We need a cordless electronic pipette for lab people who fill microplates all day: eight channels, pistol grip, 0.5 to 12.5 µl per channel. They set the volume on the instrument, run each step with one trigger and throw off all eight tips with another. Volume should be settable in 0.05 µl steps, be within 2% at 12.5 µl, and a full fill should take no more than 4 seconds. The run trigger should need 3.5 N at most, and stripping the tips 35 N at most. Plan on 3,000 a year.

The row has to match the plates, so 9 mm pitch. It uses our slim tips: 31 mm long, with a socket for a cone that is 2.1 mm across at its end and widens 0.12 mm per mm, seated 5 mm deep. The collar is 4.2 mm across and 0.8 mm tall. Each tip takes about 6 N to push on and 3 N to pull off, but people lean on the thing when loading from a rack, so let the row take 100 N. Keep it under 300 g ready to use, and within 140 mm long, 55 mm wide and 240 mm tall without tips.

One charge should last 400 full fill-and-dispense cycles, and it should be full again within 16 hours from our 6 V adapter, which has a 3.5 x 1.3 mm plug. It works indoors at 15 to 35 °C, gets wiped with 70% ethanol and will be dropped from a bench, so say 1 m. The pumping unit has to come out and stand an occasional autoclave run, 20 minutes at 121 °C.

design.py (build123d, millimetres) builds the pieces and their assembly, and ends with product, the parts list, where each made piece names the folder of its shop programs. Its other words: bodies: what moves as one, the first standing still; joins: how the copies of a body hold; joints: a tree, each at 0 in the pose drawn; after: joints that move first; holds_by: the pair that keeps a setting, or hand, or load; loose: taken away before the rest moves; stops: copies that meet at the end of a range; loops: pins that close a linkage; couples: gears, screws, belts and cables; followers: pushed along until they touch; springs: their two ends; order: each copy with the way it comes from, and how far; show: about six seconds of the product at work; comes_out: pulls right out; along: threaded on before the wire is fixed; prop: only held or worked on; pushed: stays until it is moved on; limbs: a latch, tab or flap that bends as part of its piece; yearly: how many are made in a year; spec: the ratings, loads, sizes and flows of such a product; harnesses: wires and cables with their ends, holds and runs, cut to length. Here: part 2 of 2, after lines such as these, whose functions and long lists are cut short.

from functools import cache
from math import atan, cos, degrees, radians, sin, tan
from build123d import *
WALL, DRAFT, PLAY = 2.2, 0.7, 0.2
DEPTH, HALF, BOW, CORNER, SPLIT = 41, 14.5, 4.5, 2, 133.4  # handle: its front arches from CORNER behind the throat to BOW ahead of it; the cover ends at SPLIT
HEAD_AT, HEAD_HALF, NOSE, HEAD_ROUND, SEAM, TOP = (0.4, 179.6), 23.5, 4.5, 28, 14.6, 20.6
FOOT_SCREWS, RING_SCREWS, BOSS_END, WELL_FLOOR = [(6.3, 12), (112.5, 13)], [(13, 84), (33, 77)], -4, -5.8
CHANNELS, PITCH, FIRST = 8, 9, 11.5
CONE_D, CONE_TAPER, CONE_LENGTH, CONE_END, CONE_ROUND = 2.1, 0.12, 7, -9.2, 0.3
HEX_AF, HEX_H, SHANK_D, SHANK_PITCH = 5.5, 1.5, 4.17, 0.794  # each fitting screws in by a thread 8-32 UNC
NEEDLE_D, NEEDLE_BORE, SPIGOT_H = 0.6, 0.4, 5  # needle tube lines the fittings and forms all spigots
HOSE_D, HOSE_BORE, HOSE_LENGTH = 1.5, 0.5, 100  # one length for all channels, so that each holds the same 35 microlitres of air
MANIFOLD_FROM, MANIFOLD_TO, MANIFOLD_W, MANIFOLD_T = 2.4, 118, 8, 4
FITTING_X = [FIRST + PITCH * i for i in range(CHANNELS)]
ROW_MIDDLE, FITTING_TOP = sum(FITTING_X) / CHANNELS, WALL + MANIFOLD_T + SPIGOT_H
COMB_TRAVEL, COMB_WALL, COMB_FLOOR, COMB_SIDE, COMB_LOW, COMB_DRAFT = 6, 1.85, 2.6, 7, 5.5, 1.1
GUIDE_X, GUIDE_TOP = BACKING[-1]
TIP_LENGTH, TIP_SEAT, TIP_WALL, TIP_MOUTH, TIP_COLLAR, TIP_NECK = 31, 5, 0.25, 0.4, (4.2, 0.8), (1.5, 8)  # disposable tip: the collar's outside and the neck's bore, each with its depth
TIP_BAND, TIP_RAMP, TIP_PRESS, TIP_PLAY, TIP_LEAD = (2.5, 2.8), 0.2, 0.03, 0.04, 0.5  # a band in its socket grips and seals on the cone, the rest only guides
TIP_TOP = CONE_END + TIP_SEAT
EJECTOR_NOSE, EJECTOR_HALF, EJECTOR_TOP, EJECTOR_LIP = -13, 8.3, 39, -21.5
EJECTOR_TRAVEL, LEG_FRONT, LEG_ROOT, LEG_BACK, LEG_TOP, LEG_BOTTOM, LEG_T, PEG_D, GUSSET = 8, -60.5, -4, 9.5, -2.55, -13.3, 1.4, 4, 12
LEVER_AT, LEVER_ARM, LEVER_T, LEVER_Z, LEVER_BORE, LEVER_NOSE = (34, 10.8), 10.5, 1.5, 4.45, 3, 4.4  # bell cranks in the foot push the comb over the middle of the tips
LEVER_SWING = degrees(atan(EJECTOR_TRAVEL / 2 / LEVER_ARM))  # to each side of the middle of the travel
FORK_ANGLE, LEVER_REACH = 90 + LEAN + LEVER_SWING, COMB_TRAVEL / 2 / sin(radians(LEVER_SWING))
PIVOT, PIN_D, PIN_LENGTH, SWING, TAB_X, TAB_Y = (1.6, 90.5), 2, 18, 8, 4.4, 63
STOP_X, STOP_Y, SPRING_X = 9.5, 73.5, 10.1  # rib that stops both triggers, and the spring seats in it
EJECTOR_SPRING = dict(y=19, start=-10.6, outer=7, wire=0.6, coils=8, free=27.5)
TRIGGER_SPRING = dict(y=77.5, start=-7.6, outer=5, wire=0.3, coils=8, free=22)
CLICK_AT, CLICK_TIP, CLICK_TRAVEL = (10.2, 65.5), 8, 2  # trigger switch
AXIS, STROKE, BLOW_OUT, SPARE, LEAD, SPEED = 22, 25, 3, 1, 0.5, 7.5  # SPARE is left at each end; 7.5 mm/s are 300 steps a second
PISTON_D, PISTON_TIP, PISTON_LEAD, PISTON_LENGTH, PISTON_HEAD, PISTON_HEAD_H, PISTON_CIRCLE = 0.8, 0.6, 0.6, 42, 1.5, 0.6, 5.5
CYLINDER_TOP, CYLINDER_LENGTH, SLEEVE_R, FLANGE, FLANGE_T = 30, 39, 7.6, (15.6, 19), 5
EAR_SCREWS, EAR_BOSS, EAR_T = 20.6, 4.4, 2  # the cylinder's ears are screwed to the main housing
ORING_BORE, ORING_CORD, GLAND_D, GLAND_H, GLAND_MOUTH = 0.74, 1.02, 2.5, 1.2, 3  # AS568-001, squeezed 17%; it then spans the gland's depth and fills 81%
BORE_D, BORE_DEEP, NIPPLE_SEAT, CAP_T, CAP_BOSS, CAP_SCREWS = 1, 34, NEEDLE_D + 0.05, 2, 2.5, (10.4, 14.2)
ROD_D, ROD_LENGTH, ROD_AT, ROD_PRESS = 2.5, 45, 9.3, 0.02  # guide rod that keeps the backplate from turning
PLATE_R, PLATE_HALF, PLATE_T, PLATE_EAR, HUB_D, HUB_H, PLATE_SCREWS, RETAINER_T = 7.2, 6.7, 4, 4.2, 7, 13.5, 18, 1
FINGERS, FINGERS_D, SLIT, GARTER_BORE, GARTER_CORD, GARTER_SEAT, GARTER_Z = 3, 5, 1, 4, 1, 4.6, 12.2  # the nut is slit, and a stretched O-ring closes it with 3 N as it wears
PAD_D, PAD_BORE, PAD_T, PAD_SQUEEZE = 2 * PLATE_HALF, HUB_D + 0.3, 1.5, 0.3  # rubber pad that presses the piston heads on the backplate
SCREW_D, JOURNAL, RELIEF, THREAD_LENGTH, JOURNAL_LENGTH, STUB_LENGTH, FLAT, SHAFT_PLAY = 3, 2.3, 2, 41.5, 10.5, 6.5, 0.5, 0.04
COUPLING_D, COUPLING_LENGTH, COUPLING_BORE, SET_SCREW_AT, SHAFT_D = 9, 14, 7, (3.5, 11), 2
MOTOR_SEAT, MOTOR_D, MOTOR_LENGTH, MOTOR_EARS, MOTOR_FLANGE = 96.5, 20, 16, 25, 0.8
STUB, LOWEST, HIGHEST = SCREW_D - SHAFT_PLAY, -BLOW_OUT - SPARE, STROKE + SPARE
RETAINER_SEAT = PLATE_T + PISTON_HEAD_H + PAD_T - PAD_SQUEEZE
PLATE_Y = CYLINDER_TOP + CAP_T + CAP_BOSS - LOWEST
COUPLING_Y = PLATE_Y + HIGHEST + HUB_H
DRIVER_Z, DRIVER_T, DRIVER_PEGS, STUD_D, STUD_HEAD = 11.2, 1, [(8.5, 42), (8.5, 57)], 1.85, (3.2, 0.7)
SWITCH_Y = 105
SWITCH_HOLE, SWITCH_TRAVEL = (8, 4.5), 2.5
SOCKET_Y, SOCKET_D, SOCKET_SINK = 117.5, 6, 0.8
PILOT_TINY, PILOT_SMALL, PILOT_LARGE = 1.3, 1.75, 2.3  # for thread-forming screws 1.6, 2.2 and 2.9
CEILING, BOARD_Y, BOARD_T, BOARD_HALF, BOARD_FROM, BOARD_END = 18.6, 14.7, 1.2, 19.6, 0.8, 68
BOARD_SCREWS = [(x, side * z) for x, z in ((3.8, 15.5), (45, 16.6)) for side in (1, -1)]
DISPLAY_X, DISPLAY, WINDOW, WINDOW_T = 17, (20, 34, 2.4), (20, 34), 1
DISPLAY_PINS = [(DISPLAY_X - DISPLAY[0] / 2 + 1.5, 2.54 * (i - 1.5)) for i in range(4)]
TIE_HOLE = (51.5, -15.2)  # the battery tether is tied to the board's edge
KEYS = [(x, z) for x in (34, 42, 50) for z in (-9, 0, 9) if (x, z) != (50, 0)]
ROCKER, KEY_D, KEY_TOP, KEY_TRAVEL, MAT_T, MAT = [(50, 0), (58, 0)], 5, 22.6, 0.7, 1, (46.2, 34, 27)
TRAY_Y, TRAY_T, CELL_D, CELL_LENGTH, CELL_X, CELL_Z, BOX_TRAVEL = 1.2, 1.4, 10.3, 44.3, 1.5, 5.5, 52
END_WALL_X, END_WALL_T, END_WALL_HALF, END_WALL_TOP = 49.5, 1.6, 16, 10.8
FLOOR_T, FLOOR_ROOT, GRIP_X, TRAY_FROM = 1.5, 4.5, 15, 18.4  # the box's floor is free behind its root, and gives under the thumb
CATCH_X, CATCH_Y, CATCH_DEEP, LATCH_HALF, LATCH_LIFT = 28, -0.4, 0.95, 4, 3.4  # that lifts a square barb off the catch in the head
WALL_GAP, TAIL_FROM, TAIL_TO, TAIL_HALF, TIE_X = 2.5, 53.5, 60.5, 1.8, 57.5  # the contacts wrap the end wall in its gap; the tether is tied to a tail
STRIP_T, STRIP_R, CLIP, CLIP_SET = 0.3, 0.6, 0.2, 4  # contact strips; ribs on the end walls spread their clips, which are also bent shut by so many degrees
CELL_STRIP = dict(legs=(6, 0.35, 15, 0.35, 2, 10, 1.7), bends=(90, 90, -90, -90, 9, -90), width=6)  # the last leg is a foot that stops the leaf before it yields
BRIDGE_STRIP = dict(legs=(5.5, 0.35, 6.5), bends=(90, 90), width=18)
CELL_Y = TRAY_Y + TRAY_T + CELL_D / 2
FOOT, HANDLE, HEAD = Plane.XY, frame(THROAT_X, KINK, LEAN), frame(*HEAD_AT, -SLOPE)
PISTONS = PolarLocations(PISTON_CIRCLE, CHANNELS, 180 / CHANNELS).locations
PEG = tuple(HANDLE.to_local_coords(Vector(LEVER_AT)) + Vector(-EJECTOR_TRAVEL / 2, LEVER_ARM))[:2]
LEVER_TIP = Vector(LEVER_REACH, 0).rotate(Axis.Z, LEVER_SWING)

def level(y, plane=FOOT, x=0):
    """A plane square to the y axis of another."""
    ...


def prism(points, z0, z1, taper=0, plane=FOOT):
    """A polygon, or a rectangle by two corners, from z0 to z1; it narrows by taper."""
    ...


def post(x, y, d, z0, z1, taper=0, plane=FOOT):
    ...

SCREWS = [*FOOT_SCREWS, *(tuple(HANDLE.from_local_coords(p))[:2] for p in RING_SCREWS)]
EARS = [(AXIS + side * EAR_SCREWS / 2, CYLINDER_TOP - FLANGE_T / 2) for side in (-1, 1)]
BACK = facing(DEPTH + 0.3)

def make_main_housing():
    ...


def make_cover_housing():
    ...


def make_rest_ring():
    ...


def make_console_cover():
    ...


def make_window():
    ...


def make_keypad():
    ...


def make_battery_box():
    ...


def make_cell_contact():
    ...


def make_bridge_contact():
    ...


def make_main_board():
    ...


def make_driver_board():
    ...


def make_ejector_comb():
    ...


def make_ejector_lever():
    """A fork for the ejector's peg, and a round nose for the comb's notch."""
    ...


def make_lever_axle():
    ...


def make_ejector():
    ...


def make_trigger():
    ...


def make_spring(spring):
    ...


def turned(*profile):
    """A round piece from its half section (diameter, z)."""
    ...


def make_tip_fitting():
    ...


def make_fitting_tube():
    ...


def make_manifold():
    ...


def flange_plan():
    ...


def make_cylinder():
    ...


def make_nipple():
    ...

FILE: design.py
def make_cylinder_cap():
    with BuildPart() as cap:
        extrude(flange_plan(), CAP_T, taper=1)
        add(post(0, 0, HUB_D, CAP_T, CAP_T + CAP_BOSS, 1))
        add(post(0, 0, SCREW_D + 0.7, 0, CAP_T + CAP_BOSS, 1), mode=Mode.SUBTRACT)
        with GridLocations(*CAP_SCREWS, 2, 2):
            Hole(1.2)
        with Locations((0, ROD_AT)):
            Hole(ROD_D / 2 + 0.1)
        with Locations(*[Pos(0, 0, CAP_T) * p for p in PISTONS]):  # cones lead the pistons in
            CounterSinkHole(BORE_D / 2 + 0.1, 1.2, counter_sink_angle=60)
    return cap.part


def make_piston():
    return turned((0, PISTON_HEAD_H), (PISTON_HEAD, PISTON_HEAD_H), (PISTON_HEAD, 0), (PISTON_D, 0), (PISTON_D, PISTON_LEAD - PISTON_LENGTH), (PISTON_TIP, -PISTON_LENGTH), (0, -PISTON_LENGTH))


def nut_slits():
    return [place * prism((0, -SLIT / 2, FINGERS_D, SLIT / 2), RETAINER_SEAT, HUB_H + 1, -0.55) for place in PolarLocations(0, FINGERS)]


def nut_fingers():
    """The nut before it is slit, with a groove for the garter."""
    with BuildPart() as nut:
        add(post(0, 0, FINGERS_D, HUB_H, RETAINER_SEAT, -0.55))
        with Locations((0, 0, GARTER_Z)):
            Torus((GARTER_SEAT + GARTER_CORD) / 2, GARTER_CORD / 2, mode=Mode.SUBTRACT)
    return nut.part


def make_backplate():
    with BuildPart() as plate:
        with BuildSketch():
            SlotCenterToCenter(PLATE_SCREWS, PLATE_EAR + 0.2)
        extrude(amount=PLATE_T, taper=DRAFT)
        add([post(0, 0, 2 * PLATE_R, 0, PLATE_T, DRAFT) & prism((-9, -PLATE_HALF, 9, PLATE_HALF), 0, PLATE_T, DRAFT), post(0, 0, HUB_D, PLATE_T, RETAINER_SEAT, DRAFT)])
        add(nut_fingers())
        add(prism((2.5, -8, 6, -3.8), 0, PLATE_T, DRAFT))
        with BuildSketch(), Locations((0, ROD_AT - 1)):  # fork on the guide rod
            Rectangle(ROD_D + 4, 5.6)
            with Locations((0, 2.5)):
                SlotCenterToCenter(4, ROD_D + PLAY, 90, mode=Mode.SUBTRACT)
        extrude(amount=PLATE_T - 1)
        with GridLocations(PLATE_SCREWS, 0, 2, 1):
            add(post(0, 0, PLATE_EAR, PLATE_T, RETAINER_SEAT, DRAFT))
            Hole(PILOT_TINY / 2)
        Hole(SCREW_D / 2)
        add(nut_slits(), mode=Mode.SUBTRACT)
        with Locations(*PISTONS):
            Hole(PISTON_D / 2 + 0.1)
    return plate.part


def make_piston_pad():
    return turned((PAD_BORE, 0), (PAD_D, 0), (PAD_D, PAD_T), (PAD_BORE, PAD_T))


def make_retainer():
    with BuildPart() as retainer:
        with BuildSketch() as plan:
            Circle(PLATE_R)
            SlotCenterToCenter(PLATE_SCREWS, PLATE_EAR)
            fillet(plan.vertices().filter_by(lambda v: abs(v.X) < PLATE_R and abs(v.Y) > 1), 1)
            Rectangle(2 * PLATE_SCREWS, 2 * PLATE_HALF, mode=Mode.INTERSECT)
        extrude(amount=RETAINER_T)
        Hole(HUB_D / 2 + 0.1)
        with GridLocations(PLATE_SCREWS, 0, 2, 1):
            Hole(1)
    return retainer.part


def make_lead_screw():
    end = -THREAD_LENGTH - JOURNAL_LENGTH
    with BuildPart() as screw:
        add(turned((0, end), (JOURNAL - 0.6, end), (JOURNAL, end + 0.3), (JOURNAL, -THREAD_LENGTH), (SCREW_D, (SCREW_D - JOURNAL) / 2 - THREAD_LENGTH), (SCREW_D, -RELIEF), (JOURNAL, -RELIEF),
                   (JOURNAL, 0), (STUB, 0), (STUB, STUB_LENGTH - 0.3), (STUB - 0.6, STUB_LENGTH), (0, STUB_LENGTH)))
        add(prism((-3, SCREW_D / 2 - FLAT, 3, 3), 1, STUB_LENGTH), mode=Mode.SUBTRACT)
    return screw.part


def make_coupling():
    with BuildPart() as coupling:
        add(turned((SCREW_D + 0.5, 0), (COUPLING_D - 0.6, 0), (COUPLING_D, 0.3), (COUPLING_D, COUPLING_LENGTH - 0.3), (COUPLING_D - 0.6, COUPLING_LENGTH), (SHAFT_D, COUPLING_LENGTH),
                   (SHAFT_D, COUPLING_BORE), (SCREW_D, COUPLING_BORE), (SCREW_D, 0.25)))
        add([post(0, -z, 2.5, 0, COUPLING_D, plane=level(0)) for z in SET_SCREW_AT], mode=Mode.SUBTRACT)
    return coupling.part


# Bought parts
def make_motor():
    with BuildPart() as motor:
        with BuildSketch():
            SlotCenterToCenter(MOTOR_EARS, 5)
            with GridLocations(MOTOR_EARS, 0, 2, 1):
                Circle(1.2, mode=Mode.SUBTRACT)
        extrude(amount=MOTOR_FLANGE)
        add(turned((0, MOTOR_LENGTH), (MOTOR_D, MOTOR_LENGTH), (MOTOR_D, 0), (6, 0), (6, -1.5), (SHAFT_D + 0.02, -1.5), (SHAFT_D + 0.02, 10), (0, 10)))
    return motor.part


def make_motor_shaft():
    with BuildPart() as shaft:
        add(post(0, 0, SHAFT_D - 0.02, -10, 9.9))
        add(prism((-2, SHAFT_D / 2 - 0.3, 2, 2), -10, -4), mode=Mode.SUBTRACT)
    return shaft.part


def make_tapping_screw(d, length, head, high):
    with BuildPart() as screw:
        add(turned((0, -length), (d / 5, -length), (d, 0.8 * d - length), (d, 0), (head, 0), (head, 0.58 * high), (head * 0.66, high), (0, high)))
        with BuildSketch(Plane.XY.offset(high)):
            Rectangle(head / 2, d / 5)
            Rectangle(d / 5, head / 2)
        extrude(amount=-high / 2, mode=Mode.SUBTRACT)
    return screw.part


def make_set_screw():
    with BuildPart() as screw:
        add(turned((0, -3), (1.9, -3), (2.5, -2.7), (2.5, 0), (0, 0)))
        with BuildSketch():
            RegularPolygon(0.65, 6, major_radius=False)
        extrude(amount=-1.2, mode=Mode.SUBTRACT)
    return screw.part


def make_o_ring(bore, cord):
    with BuildPart() as ring:
        Torus((bore + cord) / 2, cord / 2)
    return ring.part


def make_dowel(d, length):
    return turned((0, 0), (0.8 * d, 0), (d, 0.1 * d), (d, length - 0.1 * d), (0.8 * d, length), (0, length))


def make_display():
    with BuildPart() as display:
        with Locations((DISPLAY_X, 0)):
            Box(*DISPLAY, align=(Align.CENTER, Align.CENTER, Align.MIN))
        add([post(x, y, 0.6, 0, -BOARD_T - 0.8) for x, y in DISPLAY_PINS])
    return display.part


def make_power_switch():
    w, h = SWITCH_HOLE[0] / 2 - 0.05, SWITCH_HOLE[1] / 2 - 0.05
    with BuildPart() as switch:
        add([prism((-w, -h, w, h), -4.5, 0), prism((-w - 1, -h - 0.8, w + 1, h + 0.8), 0, 0.8)])
        add([prism([(s * w, -2.5), (s * (w + 0.45), -2.5), (s * w, -4.3)][::-s], -1, 1, plane=Plane.XZ) for s in (1, -1)])
        add(prism((-2.8, -1.3, 2.8, 1.3), -1.5, 1), mode=Mode.SUBTRACT)
    return switch.part


def make_charging_socket():
    d = SOCKET_D - 0.1
    return turned((0, -10), (d, -10), (d, -4.3), (d + 0.9, -2.6), (d, -2.6), (d, -SOCKET_SINK), (d + 1.6, -SOCKET_SINK), (d + 1.6, -0.2), (3.8, -0.2), (3.8, -8.5), (1.3, -8.5), (1.3, -1.5), (0, -1.5))


def make_trigger_switch():
    with BuildPart() as switch:
        add(prism((0, -4, 5.5, 4), -4, 0))
        add(post(0, -2, 2.05, 0, 3.5, plane=Plane.YZ), mode=Mode.SUBTRACT)
    return switch.part


def make_pipette_tip():
    socket = lambda depth, over=TIP_PLAY: (CONE_D + CONE_TAPER * (TIP_SEAT - depth) + over, -depth)
    (collar_d, collar_h), (neck_d, neck), (start, stop), walls = TIP_COLLAR, TIP_NECK, TIP_BAND, 2 * TIP_WALL
    inside = [socket(0, TIP_LEAD), socket(TIP_LEAD), socket(start - TIP_RAMP), socket(start, -TIP_PRESS), socket(stop, -TIP_PRESS), socket(stop + TIP_RAMP), socket(TIP_SEAT), (neck_d, -neck), (TIP_MOUTH, -TIP_LENGTH)]
    outside = [(collar_d, 0), (collar_d, -collar_h), *[(d + walls, z) for d, z in (socket(collar_h), *inside[-3:])]]
    return turned(*inside, *outside[::-1])


POSE = Pos(0, 0, 10.36) * Rot(4.58, -0.4, 0)
IN_FOOT, IN_HANDLE, IN_HEAD, ON_BACK = (POSE * p.location for p in (FOOT, HANDLE, HEAD, BACK))
UP, DOWN, REARWARD = Rot(-90, 0, 0), Rot(90, 0, 0), Rot(0, 90, 0)
drive = lambda y: IN_HANDLE * Pos(AXIS, y, 0) * UP
spot = lambda place, *xyz: tuple((place * Pos(*xyz)).position)
way = lambda place, *xyz: tuple((place * Pos(*xyz)).position - place.position)

if __name__ == "__main__":
    small, tiny, large = make_tapping_screw(2.2, 6.5, 4.2, 1.83), make_tapping_screw(1.6, 4.5, 3, 1.33), make_tapping_screw(2.9, 9.5, 5.5, 2.41)
    fitting, piston, nipple, o_ring, contact, set_screw = make_tip_fitting(), make_piston(), make_nipple(), make_o_ring(ORING_BORE, ORING_CORD), make_cell_contact(), make_set_screw()
    cell = turned((0, 0), (9.5, 0), (CELL_D, 0.5), (CELL_D, 42.6), (9.5, 43.1), (3.7, 43.1), (3.7, CELL_LENGTH), (0, CELL_LENGTH))
    tube, lever, tip = make_fitting_tube(), make_ejector_lever(), make_pipette_tip()
    on_end_wall = IN_HEAD * Pos(END_WALL_X + END_WALL_T + STRIP_T - 0.02, CELL_Y, 0)
    assembly = Compound(children=[
        IN_FOOT * make_main_housing(),  # Main housing-1
        IN_FOOT * make_cover_housing(),  # Cover housing-1
        *[IN_FOOT * Pos(x, y, WELL_FLOOR) * Rot(180, 0, 0) * large for x, y in SCREWS],  # Housing screw
        IN_FOOT * make_rest_ring(),  # Rest ring-1
        IN_HEAD * make_console_cover(),  # Console cover-1
        IN_HEAD * Pos(DISPLAY_X, TOP - WINDOW_T) * UP * make_window(),  # Window-1
        IN_HEAD * Pos(0, BOARD_Y + BOARD_T) * UP * make_keypad(),  # Keypad-1
        IN_HEAD * Pos(0, BOARD_Y + BOARD_T) * DOWN * make_main_board(),  # Main board-1
        IN_HEAD * Pos(0, BOARD_Y + BOARD_T) * UP * make_display(),  # Display-1
        *[IN_HEAD * Pos(x, BOARD_Y, z) * DOWN * tiny for x, z in BOARD_SCREWS],  # Board screw
        IN_HEAD * make_battery_box(),  # Battery box-1
        IN_HEAD * Pos(CELL_X, CELL_Y, CELL_Z) * REARWARD * cell,  # Cell-1
        IN_HEAD * Pos(CELL_X + CELL_LENGTH, CELL_Y, -CELL_Z) * Rot(0, -90, 0) * cell,  # Cell-2
        *[on_end_wall * Rot(turn, 0, 0) * Pos(0, 0, -WALL_GAP - CELL_STRIP["legs"][0]) * Rot(0, -90, 0) * contact for turn in (180, 0)],  # Cell contact
        IN_HEAD * Plane((CELL_X - 2 * STRIP_T - END_WALL_T + 0.05, END_WALL_TOP - BRIDGE_STRIP["legs"][0], 0), (0, 1, 0), (1, 0, 0)).location * make_bridge_contact(),  # Bridge contact-1
        ON_BACK * Pos(SWITCH_Y, 0) * make_power_switch(),  # Power switch-1
        ON_BACK * Pos(SWITCH_Y - SWITCH_TRAVEL / 2, 0) * prism((-1.55, -1.25, 1.55, 1.25), -1.5, 2),  # Power slider-1
        ON_BACK * Pos(SOCKET_Y, 0) * make_charging_socket(),  # Charging socket-1
        IN_HANDLE * Pos(0, 0, DRIVER_Z) * Rot(180, 0, 0) * make_driver_board(),  # Driver board-1
        IN_HANDLE * Pos(*CLICK_AT, DRIVER_Z - DRIVER_T) * make_trigger_switch(),  # Trigger switch-1
        IN_HANDLE * Pos(CLICK_TIP, CLICK_AT[1], DRIVER_Z - DRIVER_T - 2) * REARWARD * post(0, 0, 2, 0, CLICK_AT[0] - CLICK_TIP + 3.5 - CLICK_TRAVEL),  # Switch plunger-1
        drive(MOTOR_SEAT) * make_motor(),  # Motor-1
        drive(MOTOR_SEAT) * make_motor_shaft(),  # Motor shaft-1
        *[drive(MOTOR_SEAT + MOTOR_FLANGE) * Pos(x, 0) * small for x in (-MOTOR_EARS / 2, MOTOR_EARS / 2)],  # Motor screw
        drive(COUPLING_Y) * make_coupling(),  # Coupling-1
        *[drive(COUPLING_Y + z) * Pos(0, flat + 3) * UP * set_screw for z, flat in zip(SET_SCREW_AT, (SCREW_D / 2 - FLAT, SHAFT_D / 2 - 0.3))],  # Set screw, thread lock
        drive(COUPLING_Y) * make_lead_screw(),  # Lead screw-1
        drive(PLATE_Y) * make_backplate(),  # Backplate-1
        drive(PLATE_Y + GARTER_Z) * make_o_ring(GARTER_BORE, GARTER_CORD),  # Nut garter-1
        drive(PLATE_Y + RETAINER_SEAT - PAD_T) * make_piston_pad(),  # Piston pad-1
        drive(PLATE_Y + RETAINER_SEAT) * make_retainer(),  # Retainer-1
        *[drive(PLATE_Y + RETAINER_SEAT + RETAINER_T) * p * tiny for p in GridLocations(PLATE_SCREWS, 0, 2, 1)],  # Retainer screw
        *[drive(PLATE_Y + PLATE_T) * p * piston for p in PISTONS],  # Piston
        drive(CYLINDER_TOP) * make_cylinder(),  # Cylinder-1
        *[IN_HANDLE * Pos(x, y, -EAR_T) * Rot(180, 0, 0) * small for x, y in EARS],  # Cylinder screw
        drive(CYLINDER_TOP - FLANGE_T) * Pos(0, ROD_AT) * make_dowel(ROD_D, ROD_LENGTH),  # Guide rod-1
        drive(CYLINDER_TOP) * make_cylinder_cap(),  # Cylinder cap-1
        *[drive(CYLINDER_TOP + CAP_T) * p * small for p in GridLocations(*CAP_SCREWS, 2, 2)],  # Cap screw
        *[drive(CYLINDER_TOP - GLAND_H + ORING_CORD / 2) * p * o_ring for p in PISTONS],  # O-ring
        *[drive(CYLINDER_TOP - CYLINDER_LENGTH) * p * nipple for p in PISTONS],  # Nipple
        IN_FOOT * Pos(0, WALL) * UP * make_manifold(),  # Manifold-1
        *[IN_FOOT * Pos(x, 0) * UP * fitting for x in FITTING_X],  # Tip fitting
        *[IN_FOOT * Pos(x, 0) * UP * tube for x in FITTING_X],  # Fitting tube
        IN_FOOT * make_ejector_comb(),  # Ejector comb-1
        IN_FOOT * Pos(*LEVER_AT) * make_lever_axle(),  # Lever axle-1
        *[IN_FOOT * Pos(*LEVER_AT, z) * lever for z in (LEVER_Z, -LEVER_Z - LEVER_T)],  # Ejector lever
        IN_HANDLE * make_ejector(),  # Ejector-1
        IN_HANDLE * Pos(EJECTOR_SPRING["start"], EJECTOR_SPRING["y"]) * REARWARD * make_spring(EJECTOR_SPRING),  # Ejector spring-1
        IN_HANDLE * make_trigger(),  # Trigger-1
        IN_HANDLE * Pos(TRIGGER_SPRING["start"], TRIGGER_SPRING["y"]) * REARWARD * make_spring(TRIGGER_SPRING),  # Trigger spring-1
        IN_HANDLE * Pos(*PIVOT, -PIN_LENGTH / 2) * make_dowel(PIN_D, PIN_LENGTH),  # Trigger pin-1
        *[IN_FOOT * Pos(x, TIP_TOP) * UP * tip for x in FITTING_X],  # Pipette tip
    ])

copies = lambda name, count=CHANNELS: [f"{name}-{i + 1}" for i in range(count)]
made = lambda name, material, finish, **more: {name: {"folder": name.lower().replace(" ", "_"), "material": material, "finish": finish, **more}}
put = lambda what, place, direction, travel: {"put": [what] if isinstance(what, str) else what, "from": way(place, *direction), "travel": travel}
thread = lambda male, d, pitch, start, end: {"male": male, "d": d, "pitch": pitch, "from": start, "to": end}
coil = lambda name, body, spring: {"copy": name, "from": [body, spot(IN_HANDLE, spring["start"], spring["y"], 0)], "to": ["frame", spot(IN_HANDLE, SPRING_X, spring["y"], 0)]}
X, Y, Z, NX, NY, NZ = (1, 0, 0), (0, 1, 0), (0, 0, 1), (-1, 0, 0), (0, -1, 0), (0, 0, -1)
PALE, DARK = "#d9dcda plastic", "#4b4f58 plastic"
MOTOR = "can-stack stepper motor 20 mm with preloaded ball bearings, 20 steps, bipolar 6.6 ohm 2.4 V 1.7 W"
CLICK = "side-push detector switch, on after 0.5 of 2 mm, 0.6 N, 12 V 50 mA"
TURNS, FORK_WAY = 360 / LEAD, way(IN_FOOT * Rot(0, 0, FORK_ANGLE), *X)
FITTING_THREAD = thread(True, SHANK_D, SHANK_PITCH, (0, 0, WALL), (0, 0, WALL + MANIFOLD_T))
end = lambda copy, by, place, at, out, **more: {"on": copy, "by": by, "at": spot(place, *at), "out": way(place, *out), **more}
act = lambda name, joint, to, grip, at, by, *curve, start=0, source="worked": {"act": name, "joint": joint, "from": start, "to": to, "grip": grip, "at": at, "hold": "Main housing-1", "by": by, "curve": curve, "source": source}
spots = lambda place, *points: [spot(place, *p) for p in points]
BORE_ORDER = (3, 4, 2, 5, 1, 6, 0, 7)  # front bores feed the toe
COLOURS = ("white", "red", "black", "orange", "yellow", "brown", "blue", "green")
DOSE = 12
USUAL = "usual values for such parts"
TIPS = {f"tip {i}": [f"Pipette tip-{i}", f"Tip fitting-{i}"] for i in range(1, CHANNELS + 1)}  # each tip, and the fitting that it grips


def cross_tube(i):
    """It is pushed on its fitting before the comb goes on. The nearer the fitting, the deeper its spare length hangs in the heel."""
    k, x, spare, lane = BORE_ORDER[i], FITTING_X[i], i / (CHANNELS - 1), (1 if i % 2 else -1) * (0.9 + 0.8 * (i // 2))
    heel = [(102 + 9 * spare, 29 - 3 * spare, lane), (96 + 5 * spare, 26 - 17 * spare, 1.6 * lane), (90 + 2 * spare, 26 - 6 * spare, 1.6 * lane), (84 + 2 * spare, 25 + 9 * spare, lane)]
    return {"name": f"Cross tube {i + 1}", "after": "@foot",
            "ends": {"bore": end(f"Nipple-{k + 1}", "fitting", drive(CYLINDER_TOP - CYLINDER_LENGTH) * PISTONS[k], (0, 0, -SPIGOT_H), NZ),
                     "tip": end(f"Fitting tube-{i + 1}", "fitting", IN_FOOT, (x, FITTING_TOP, 0), Y, after="@fittings")},
            "runs": [["bore", HOSE_LENGTH, *spots(IN_FOOT, *heel, (x + 6 - 4 * spare, 17.5 + 12 * spare ** 2.5, lane / 2)), "tip"]],
            "cables": [{"kind": f"clear PVC microbore hose, bore {HOSE_BORE}", "d": HOSE_D, "from": "bore", "to": "tip"}]}


HARNESSES = [
    *map(cross_tube, range(CHANNELS)),
    {"name": "Motor leads", "after": "@motor",
     "ends": {"motor": end("Motor-1", "lead", drive(MOTOR_SEAT + 11) * Rot(0, 0, 20), (-MOTOR_D / 2, 0, 0), NX, row=way(IN_HANDLE, *Z), pitch=0.8), "driver": {"board": "Driver board-1", "ref": "J2"}},
     "holds": {"tape": {"by": "tape", "on": "Main housing-1", "at": spot(IN_HANDLE, 15.5, 76.5, 11.3), "along": way(IN_HANDLE, *NY)}},
     "runs": [["motor", 42, *spots(IN_HANDLE, (7, 103, 7.5), (10, 96, 8.5), (16, 91, 9), (17, 84, 9.5)), "tape", 10, "driver"]],
     "wires": [[net, f"motor.{i}", f"driver.{i}", f"AWG30 PTFE {COLOURS[i + 2]}", 0.36] for i, net in enumerate(("A+", "A-", "B+", "B-"), 1)]},
    {"name": "Link", "after": "@console",  # plugged into the driver board before the motor goes in; its loop lets the console lift off
     "ends": {"main": {"board": "Main board-1", "ref": "J3"}, "driver": {"board": "Driver board-1", "ref": "J1", "after": "@driver"}},
     "holds": {"tape": {"by": "tape", "on": "Main housing-1", "at": spot(IN_HANDLE, 28.5, 104, 10.4), "along": way(IN_HANDLE, *NY), "after": "@driver"}},
     "runs": [["main", 79, *spots(IN_HANDLE, (21, 121, 8), (12, 122, 8), (6, 116, 8), (12, 116, 9), (20, 117, 16), (28, 117, 16)), "tape", 23, spot(IN_HANDLE, 25.5, 89, 9), "driver"]],
     "wires": [[net, f"main.{i + 1}", f"driver.{i + 1}", f"AWG30 PTFE {COLOURS[i]}", 0.73 if net in ("VCC", "GND") else 0.01] for i, net in enumerate(("TRIG", "VCC", "GND", "A1", "A2", "B1", "B2", "HOME"))]},
    {"name": "Panel", "after": "Power switch-1",
     "ends": {"main": {"board": "Main board-1", "ref": "J2", "keyed": "the like socket on the driver board is already taken by the motor"}, "switch": end("Power switch-1", "lead", ON_BACK, (SWITCH_Y + SWITCH_HOLE[0] / 2, 0, -4), X, row=way(IN_HANDLE, *Z), pitch=1),
              "socket": end("Charging socket-1", "lead", ON_BACK, (SOCKET_Y, 0, -10), NZ, row=way(IN_HANDLE, *Z), pitch=1)},
     "holds": {"fork": {"at": spot(IN_HANDLE, 23, 115.5, -3), "along": way(IN_HANDLE, *NX)}},
     "runs": [["switch", 20, spot(IN_HANDLE, 31, 113.5, -5), "fork"], ["socket", 10, "fork"], ["fork", 65, *spots(IN_HANDLE, (13, 113, -2), (8, 106, -4), (6, 114, 0), (18, 119, 0)), "main"]],
     "wires": [[net, f"main.{i}", pin, f"AWG30 silicone {colour}", amps] for i, (net, pin, colour, amps) in enumerate(
         [("WAKE", "switch.1", "red", 0.01), ("CHARGE", "socket.1", "yellow", 0.08), ("ON", "switch.2", "orange", 0.01), ("GND", "socket.2", "black", 0.08)], 1)]},
    {"name": "Battery tether", "after": "@console",
     "ends": {"main": {"board": "Main board-1", "ref": "J1", "after": "@board"},
              **{name: end(f"Cell contact-{i}", "solder", IN_HEAD, (END_WALL_X + END_WALL_T + STRIP_T, CELL_Y - 1, side * 7.5), (0.5, -0.2, -side), after=f"Cell contact-{i}") for i, name, side in ((1, "plus", 1), (2, "minus", -1))}},
     "holds": {"relief": {"tie": "Battery box-1", "at": spot(IN_HEAD, TIE_X, TRAY_Y + 2 * TRAY_T + 1, 0), "along": way(IN_HEAD, *X), "after": "Cell contact-1"},
               "anchor": {"tie": "Main board-1", "at": spot(IN_HEAD, TIE_HOLE[0], BOARD_Y - 1, TIE_HOLE[1] - 2.5), "along": way(IN_HEAD, *NX), "after": "@board"}},  # the ties take the pull, not the plug
     "runs": [["plus", 10, "relief"], ["minus", 10, "relief"], ["relief", 78, *spots(IN_HEAD, (65, 4, -8), (61, -1, -15), (53, -1.5, -14), (57, 8, -15)), "anchor", 16, "main"]],
     "wires": [["BAT", "plus.1", "main.1", "AWG28 silicone red", 0.8], ["GND", "minus.1", "main.2", "AWG28 silicone black", 0.8]]},
]

product = {
    "name": "Electronic 8-channel pipette",
    "yearly": 3000,
    "pieces": {
        **made("Main housing", "PC-ABS", PALE, set=True), **made("Cover housing", "PC-ABS", PALE), **made("Console cover", "PC-ABS", PALE), **made("Battery box", "PC-ABS", PALE),
        **made("Rest ring", "PC-ABS", PALE), **made("Window", "PC", "clear"), **made("Keypad", "silicone", "#4b4f58 rubber"),

        **made("Main board", "FR4", "green"), **made("Driver board", "FR4", "green"),  # the main board's controller ends the charge after 16 h
        **made("Cell contact", "phosphor bronze", "nickel", flexible=True), **made("Bridge contact", "phosphor bronze", "nickel", flexible=True),
        **made("Coupling", "brass C360", "brass", threads=[thread(False, 2.5, 0.45, (0, COUPLING_D / 2, z), (0, bore / 2, z)) for z, bore in zip(SET_SCREW_AT, (SCREW_D, SHAFT_D))]),
        **made("Lead screw", "stainless steel 303", "stainless steel", threads=[thread(True, SCREW_D, LEAD, (0, 0, -RELIEF), (0, 0, -THREAD_LENGTH))]),
        **made("Backplate", "acetal (POM)", "white plastic", threads=[thread(False, SCREW_D, LEAD, (0, 0, 0), (0, 0, HUB_H))]),  # thread, journal and guide rod run in PTFE grease
        **made("Retainer", "stainless steel 304", "stainless steel"), **made("Piston", "stainless steel 316", "stainless steel"), **made("Piston pad", "silicone", "white rubber"),
        **made("Cylinder", "PEI", "#c8963c plastic"), **made("Cylinder cap", "PEI", "#c8963c plastic"), **made("Nipple", "stainless steel 316", "stainless steel"),
        **made("Manifold", "aluminium 6061-T6", "aluminium", threads=[thread(False, SHANK_D, SHANK_PITCH, (x, 0, 0), (x, 0, MANIFOLD_T)) for x in FITTING_X]),
        **made("Tip fitting", "PEEK", "black plastic", threads=[FITTING_THREAD]), **made("Fitting tube", "stainless steel 316", "stainless steel"),
        **made("Ejector comb", "aluminium A380", "aluminium"), **made("Ejector lever", "stainless steel 304", "stainless steel"), **made("Lever axle", "brass C360", "brass"),
        **made("Ejector", "acetal (POM)", DARK), **made("Trigger", "acetal (POM)", DARK),  # the ejector's legs, the levers and the comb's guide run in grease
        **made("Ejector spring", "stainless steel 304", "stainless steel"), **made("Trigger spring", "stainless steel 304", "stainless steel"),
        "Motor": {"bought": MOTOR, "finish": "zinc steel", "material": "steel", "grams": 24},
        "Motor shaft": {"bought": MOTOR, "finish": "stainless steel", "material": "stainless steel", "grams": 0.5},
        "Display": {"bought": "segment LCD module 34 x 20 with pins, I2C, 1.8 to 5.5 V 1 mW", "finish": "#9aa894 plastic", "material": "glass", "grams": 4},
        "Power switch": {"bought": "snap-in slide switch with leads, 6 V 1 A", "finish": "black plastic", "material": "PA6", "grams": 0.6},
        "Power slider": {"bought": "snap-in slide switch with leads, 6 V 1 A", "finish": "black plastic", "material": "PA6", "grams": 0.1},
        "Charging socket": {"bought": "snap-in DC socket 3.5 x 1.3 with leads, 6 V 1 A", "finish": "black plastic", "material": "PA6", "grams": 1},
        "Trigger switch": {"bought": CLICK, "finish": "black plastic", "material": "PA6", "grams": 0.3},
        "Switch plunger": {"bought": CLICK, "finish": "white plastic", "material": "acetal (POM)", "grams": 0.02},
        "Pipette tip": {"bought": "disposable pipette tip 12.5 microlitres", "finish": "clear", "material": "PP medical", "grams": 0.04, "prop": True},
        "Cell": {"bought": "CELL AAA", "grams": 12},  # rechargeable NiMH, 1.2 V 800 mAh
        "O-ring": {"bought": f"ORING {ORING_BORE}x{ORING_CORD}", "material": "rubber FKM"},  # greased
        "Nut garter": {"bought": f"ORING {GARTER_BORE}x{GARTER_CORD}", "material": "rubber FKM"},
        "Housing screw": {"bought": "TAPPING 2.9x9.5", "finish": "stainless steel"},
        **{name: {"bought": "TAPPING 2.2x6.5", "finish": "stainless steel"} for name in ("Motor screw", "Cap screw", "Cylinder screw")},
        **{name: {"bought": "TAPPING 1.6x4.5", "finish": "stainless steel"} for name in ("Board screw", "Retainer screw")},
        "Set screw, thread lock": {"bought": "ISO4026 M2.5x3"},  # with a dry patch
        "Trigger pin": {"bought": f"ISO2338 {PIN_D}x{PIN_LENGTH}"}, "Guide rod": {"bought": f"ISO2338 {ROD_D}x{ROD_LENGTH}", "finish": "stainless steel", "material": "stainless steel"},
    },
    "bodies": {
        "frame": ["Main housing-1"],
        "rotor": ["Motor shaft-1", "Coupling-1", "Lead screw-1", *copies("Set screw, thread lock", 2)],
        "pistons": ["Backplate-1", "Nut garter-1", "Piston pad-1", "Retainer-1", *copies("Retainer screw", 2), *copies("Piston")],
        "trigger": ["Trigger-1"], "plunger": ["Switch plunger-1"], "slider": ["Power slider-1"], "ejector": ["Ejector-1"], "comb": ["Ejector comb-1"],
        "lever 1": ["Ejector lever-1"], "lever 2": ["Ejector lever-2"],
        "battery": ["Battery box-1", "Bridge contact-1", *copies("Cell contact", 2), *copies("Cell", 2)],
        **{name: [tip] for name, (tip, _) in TIPS.items()},
    },
    "joins": [
        ["Console cover-1", "Main housing-1", "snap"], ["Rest ring-1", "Main housing-1", "snap"], ["Rest ring-1", "Cover housing-1", "snap"],
        ["Guide rod-1", "Cylinder-1", "press"], ["Window-1", "Console cover-1", "glue"], ["Display-1", "Main board-1", "solder"],
        ["Main housing-1", "Driver board-1", "stake"], ["Trigger switch-1", "Driver board-1", "solder"],
        ["Power switch-1", "Main housing-1", "snap"], ["Charging socket-1", "Main housing-1", "snap"],
        *[[contact, "Battery box-1", "clamp"] for contact in ("Bridge contact-1", *copies("Cell contact", 2))],  # sprung clips
        *[[nipple, "Cylinder-1", "glue"] for nipple in copies("Nipple")],
        *[[fitting, tube, "overmould"] for fitting, tube in zip(copies("Tip fitting"), copies("Fitting tube"))],
    ],
    "joints": [
        {"name": "motor", "type": "hinge", "on": "frame", "moves": "rotor", "at": spot(drive(MOTOR_SEAT), 0, 0, 0), "axis": way(IN_HANDLE, *NY), "range": [LOWEST * TURNS, HIGHEST * TURNS]},
        {"name": "stroke", "type": "slide", "on": "frame", "moves": "pistons", "at": spot(drive(PLATE_Y), 0, 0, 0), "axis": way(IN_HANDLE, *Y), "range": [LOWEST, HIGHEST]},
        {"name": "trigger", "type": "hinge", "on": "frame", "moves": "trigger", "at": spot(IN_HANDLE, *PIVOT, 0), "axis": way(IN_HANDLE, *Z), "range": [0, SWING]},
        {"name": "click", "type": "slide", "on": "frame", "moves": "plunger", "at": spot(IN_HANDLE, *CLICK_AT, DRIVER_Z - 3), "axis": way(IN_HANDLE, *X), "range": [0, CLICK_TRAVEL]},
        {"name": "eject", "type": "slide", "on": "frame", "moves": "ejector", "at": spot(IN_HANDLE, *PEG, 0), "axis": way(IN_HANDLE, *X), "range": [0, EJECTOR_TRAVEL]},
        *[{"name": f"lever {i}", "type": "hinge", "on": "frame", "moves": f"lever {i}", "at": spot(IN_FOOT, *LEVER_AT, 0), "axis": way(IN_FOOT, *NZ), "range": [0, 2 * LEVER_SWING]} for i in (1, 2)],
        {"name": "comb", "type": "slide", "on": "frame", "moves": "comb", "at": spot(IN_FOOT, GUIDE_X, 16, 0), "axis": way(IN_FOOT, *NY), "range": [0, COMB_TRAVEL]},
        {"name": "power", "type": "slide", "on": "frame", "moves": "slider", "at": spot(ON_BACK, SWITCH_Y, 0, 0), "axis": way(ON_BACK, *X), "range": [0, SWITCH_TRAVEL], "holds_by": ["Power slider-1", "Power switch-1"]},
        {"name": "battery", "type": "slide", "on": "frame", "moves": "battery", "at": spot(IN_HEAD, 25, TRAY_Y, 0), "axis": way(IN_HEAD, *NX), "range": [0, BOX_TRAVEL], "holds_by": ["Battery box-1", "Main housing-1"],
         "after": {"latch": LATCH_LIFT}, "comes_out": True},  # it leaves its runners, and stays on its tether, which is tied at both ends
        *[{"name": name, "type": "slide", "on": "frame", "moves": name, "at": spot(IN_FOOT, x, TIP_TOP, 0), "axis": way(IN_FOOT, *NY), "range": [0, 2 * TIP_SEAT], "loose": True, "holds_by": pair} for x, (name, pair) in zip(FITTING_X, TIPS.items())],
    ],
    "limbs": [{"name": "latch", "of": "Battery box-1", "box": [[FLOOR_ROOT + 0.1, -4, -HEAD_HALF], [CATCH_X + 4, TRAY_Y - 0.05, HEAD_HALF]], "at": spot(IN_HEAD, FLOOR_ROOT, 0.2, 0), "axis": way(IN_HEAD, *Z), "range": [0, LATCH_LIFT]},
              {"name": "key", "of": "Keypad-1", "box": [[KEYS[1][0] - 2.6, -2.6, KEY_TRAVEL - 0.1], [KEYS[1][0] + 2.6, 2.6, 8]], "at": spot(IN_HEAD, KEYS[1][0] + 20, CEILING, 0), "axis": way(IN_HEAD, *Z), "range": [0, 2]}],
    "stops": [
        {"joint": "stroke", "at": LOWEST, "between": ["Backplate-1", "Cylinder cap-1"]}, {"joint": "stroke", "at": HIGHEST, "between": ["Backplate-1", "Coupling-1"]},
        *[{"joint": "trigger", "at": at, "between": ["Trigger-1", "Main housing-1"]} for at in (0, SWING)],
        *[{"joint": "eject", "at": at, "between": ["Ejector-1", "Main housing-1"]} for at in (0, EJECTOR_TRAVEL)],
    ],
    "couples": [{"follows": "stroke", "drive": "motor", "ratio": 1 / TURNS, "between": ["Backplate-1", "Lead screw-1"]}],
    "loops": [*[{"between": [f"lever {i}", "ejector"], "type": "slot", "at": spot(IN_HANDLE, *PEG, side * (LEVER_Z + LEVER_T / 2)), "axis": way(IN_FOOT, *Z), "along": FORK_WAY} for i, side in ((1, 1), (2, -1))],
              {"between": ["comb", "lever 1"], "type": "slot", "at": spot(IN_FOOT * Pos(*LEVER_AT, LEVER_Z + LEVER_T / 2), *LEVER_TIP), "axis": way(IN_FOOT, *Z), "along": way(IN_FOOT, *X)}],
    "followers": [{"joint": "click", "between": ["Switch plunger-1", "Trigger-1"], "toward": -1},
                  *[{"joint": name, "between": [tip, "Ejector comb-1"], "pushed": True} for name, (tip, _) in TIPS.items()]],
    "springs": [coil("Ejector spring-1", "ejector", EJECTOR_SPRING), coil("Trigger spring-1", "trigger", TRIGGER_SPRING)],
    "harnesses": HARNESSES,
    "order": [
        {"put": ["Main housing-1"]},
        {"group": "driver", "steps": [{"put": ["Driver board-1"]}, put(["Trigger switch-1", "Switch plunger-1"], IN_HANDLE, NZ, 10)]},
        put("@driver", IN_HANDLE, NZ, 40),
        {"group": "motor", "steps": [{"put": ["Motor-1", "Motor shaft-1"]}, put("Coupling-1", IN_HANDLE, NY, 15), put("Set screw, thread lock-2", IN_HANDLE, NZ, 10)]},
        put("@motor", IN_HANDLE, Y, 90), put(copies("Motor screw", 2), IN_HANDLE, Y, 70),
        {"group": "pump", "steps": [
            {"put": ["Cylinder-1"]}, put("Guide rod-1", IN_HANDLE, Y, 10), put(copies("Nipple"), IN_HANDLE, NY, 10), put(copies("O-ring"), IN_HANDLE, Y, 10),
            put("Cylinder cap-1", IN_HANDLE, Y, 45), put(copies("Cap screw", 4), IN_HANDLE, Y, 45),
            {"group": "pistons", "steps": [
                {"put": ["Backplate-1"]}, put(copies("Piston"), IN_HANDLE, Y, 55), put("Piston pad-1", IN_HANDLE, Y, 15), put("Retainer-1", IN_HANDLE, Y, 15),
                put(copies("Retainer screw", 2), IN_HANDLE, Y, 15), put("Nut garter-1", IN_HANDLE, Y, 10), put("Lead screw-1", IN_HANDLE, Y, 35)]},
            put("@pistons", IN_HANDLE, Y, 75)]},
        {"put": ["@pump"], "path": [way(IN_HANDLE, 0, -STUB_LENGTH - 0.3, 0), way(IN_HANDLE, 0, 0, -40)]},  # laid in low, and slid up into the coupling
        put(copies("Cylinder screw", 2), IN_HANDLE, NZ, 30), put("Set screw, thread lock-1", IN_HANDLE, NZ, 30),
        {"group": "foot", "steps": [
            {"put": ["Manifold-1"]}, {"group": "fittings", "steps": [{"put": copies("Fitting tube")}, put(copies("Tip fitting"), IN_FOOT, NY, 20)]}, put("@fittings", IN_FOOT, NY, 15),
            put("Ejector comb-1", IN_FOOT, NY, 50), put("Lever axle-1", IN_FOOT, Y, 30), put("Ejector lever-1", IN_FOOT, Z, 10), put("Ejector lever-2", IN_FOOT, NZ, 10),
            {"put": ["Ejector-1"], "from": FORK_WAY, "travel": 40}, put("Ejector spring-1", IN_HANDLE, X, 20)]},
        put("@foot", IN_FOOT, NZ, 40),
        {"group": "trigger", "steps": [{"put": ["Trigger-1"]}, put("Trigger spring-1", IN_HANDLE, X, 20), put("Trigger pin-1", IN_HANDLE, NZ, 25)]},
        put("@trigger", IN_FOOT, NZ, 40),
        put(["Power switch-1", "Power slider-1", "Charging socket-1"], ON_BACK, Z, 20),
        {"group": "console", "steps": [
            {"put": ["Console cover-1"]}, put("Window-1", IN_HEAD, Y, 10), put("Keypad-1", IN_HEAD, NY, 25),
            {"group": "board", "steps": [{"put": ["Main board-1"]}, put("Display-1", IN_HEAD, Y, 10)]},
            put("@board", IN_HEAD, NY, 25), put(copies("Board screw", 4), IN_HEAD, NY, 20)]},
        put("@console", IN_HEAD, Y, 30),
        put("Cover housing-1", IN_FOOT, NZ, 40), put(copies("Housing screw", len(SCREWS)), IN_FOOT, NZ, 30), put("Rest ring-1", IN_FOOT, X, 55),
        {"group": "battery", "steps": [{"put": ["Battery box-1"]}, put(["Bridge contact-1", *copies("Cell contact", 2)], IN_HEAD, Y, 15), put(copies("Cell", 2), IN_HEAD, Y, 20)]},  # cells go in tilted, leaf end first
        put("@battery", IN_HEAD, NX, 70),
        put(copies("Pipette tip"), IN_FOOT, NY, 10),
    ],
    "spec": {
        "use": "hand-held, indoor", "drop_mm": 1000, "grams": 250, "volts": 2.4, "watts": 1.8, "range_c": [15, 35],
        "wetted": [*copies("Pipette tip"), *copies("Tip fitting")], "meets": ["water", "ethanol"],  # only the disposable tips hold the sample; the fittings meet splashes and vapour
        "mates": [["Manifold-1", "pitch 9"]],
        "work": [{"drive": "motor", "by": "motor", "out": "stroke", "travel": HIGHEST - LOWEST, "newtons": 5, "rated": 3.3},
                 {"drive": "eject", "by": "hand", "out": "comb", "travel": COMB_TRAVEL, "newtons": 24}],
        "flows": [{"of": "air", "bar": 0.1, "in": spot(IN_FOOT, x, CONE_END + 1, 0), "out": spot(drive(CYLINDER_TOP) * PISTONS[k], 0, 0, 2 - BORE_DEEP), "bore": NEEDLE_BORE} for x, k in zip(FITTING_X, BORE_ORDER)],
        "loads": [{"on": "Manifold-1", "newtons": 100, "way": way(IN_FOOT, *Y), "at": spot(IN_FOOT, ROW_MIDDLE, WALL, 0)}, {"joint": "eject", "newtons": 35}, {"joint": "trigger", "newtons": 10}],
        "acts": [
            {"act": "lift", "mate": "bench", "grip": "Main housing-1", "at": spot(IN_HANDLE, DEPTH / 2, 60, HALF), "by": ["its weight"], "curve": [[0, 2.4], [50, 2.4]], "source": "worked"},
            act("switch on", "power", SWITCH_TRAVEL, "Power slider-1", spot(ON_BACK, SWITCH_Y - SWITCH_TRAVEL / 2, 0, 2), ["detent of the bought switch"], (0, 0.5), (0.8, 2.5), (1.6, 0.3), (2.5, 1), source=USUAL),
            act("key press", "key", 2, "Keypad-1", spot(IN_HEAD, KEYS[1][0], KEY_TOP, 0), ["buckling of the silicone web"], (0, 0), (0.9, 1.8), (1.7, 1.1), (2, 2.5), source=USUAL),
            act("tip on", "tip 1", 0, "Pipette tip-1", spot(IN_FOOT, FIRST, TIP_TOP - TIP_COLLAR[1] / 2, TIP_COLLAR[0] / 2), [TIPS["tip 1"]], (TIP_SEAT, 0), (TIP_PRESS / CONE_TAPER, 0), (0, 6.3), start=TIP_SEAT),
            act("pull trigger", "trigger", SWING, "Trigger-1", spot(IN_HANDLE, -10.5, 76, 0), ["Trigger spring-1", "spring of the bought switch"], (0, 0.3), (4.3, 0.4), (4.7, 1.1), (SWING, 1.5)),
            act("tip eject", "eject", EJECTOR_TRAVEL, "Ejector-1", spot(IN_HANDLE, EJECTOR_NOSE, 32, 0), ["Ejector spring-1", ["Ejector-1", "Ejector lever-1"], *TIPS.values()],
                (0, 4.4), (1.01, 5.1), (1.04, 26), (1.4, 5.3), (EJECTOR_TRAVEL, 9.6)),
            act("press thumb grip", "latch", LATCH_LIFT, "Battery box-1", spot(IN_HEAD, GRIP_X, -2.2, 0), ["latch"], (0, 0), (LATCH_LIFT, 16)),
            act("open battery box", "battery", BOX_TRAVEL, "Battery box-1", spot(IN_HEAD, 4, -0.5, 0), ["friction under the thumb's pressure"], (0, 4), (2, 4), (4, 2), (12, 0.5), (BOX_TRAVEL, 0.3)),
        ],
    },
    "show": [
        {"move": {"power": SWITCH_TRAVEL}, "seconds": 0.4},
        {"move": {"trigger": SWING}, "seconds": 0.3}, {"move": {"motor": DOSE * TURNS}, "seconds": DOSE / SPEED, "steady": True}, {"move": {"trigger": 0}, "seconds": 0.2},
        {"move": {"trigger": SWING}, "seconds": 0.3}, {"move": {"motor": -BLOW_OUT * TURNS}, "seconds": (DOSE + BLOW_OUT) / SPEED, "steady": True}, {"move": {"trigger": 0, "motor": 0}, "seconds": BLOW_OUT / SPEED},
        {"move": {"eject": EJECTOR_TRAVEL}, "seconds": 1.1, "steady": True}, {"move": {"eject": 0}, "seconds": 0.4},
    ],
}
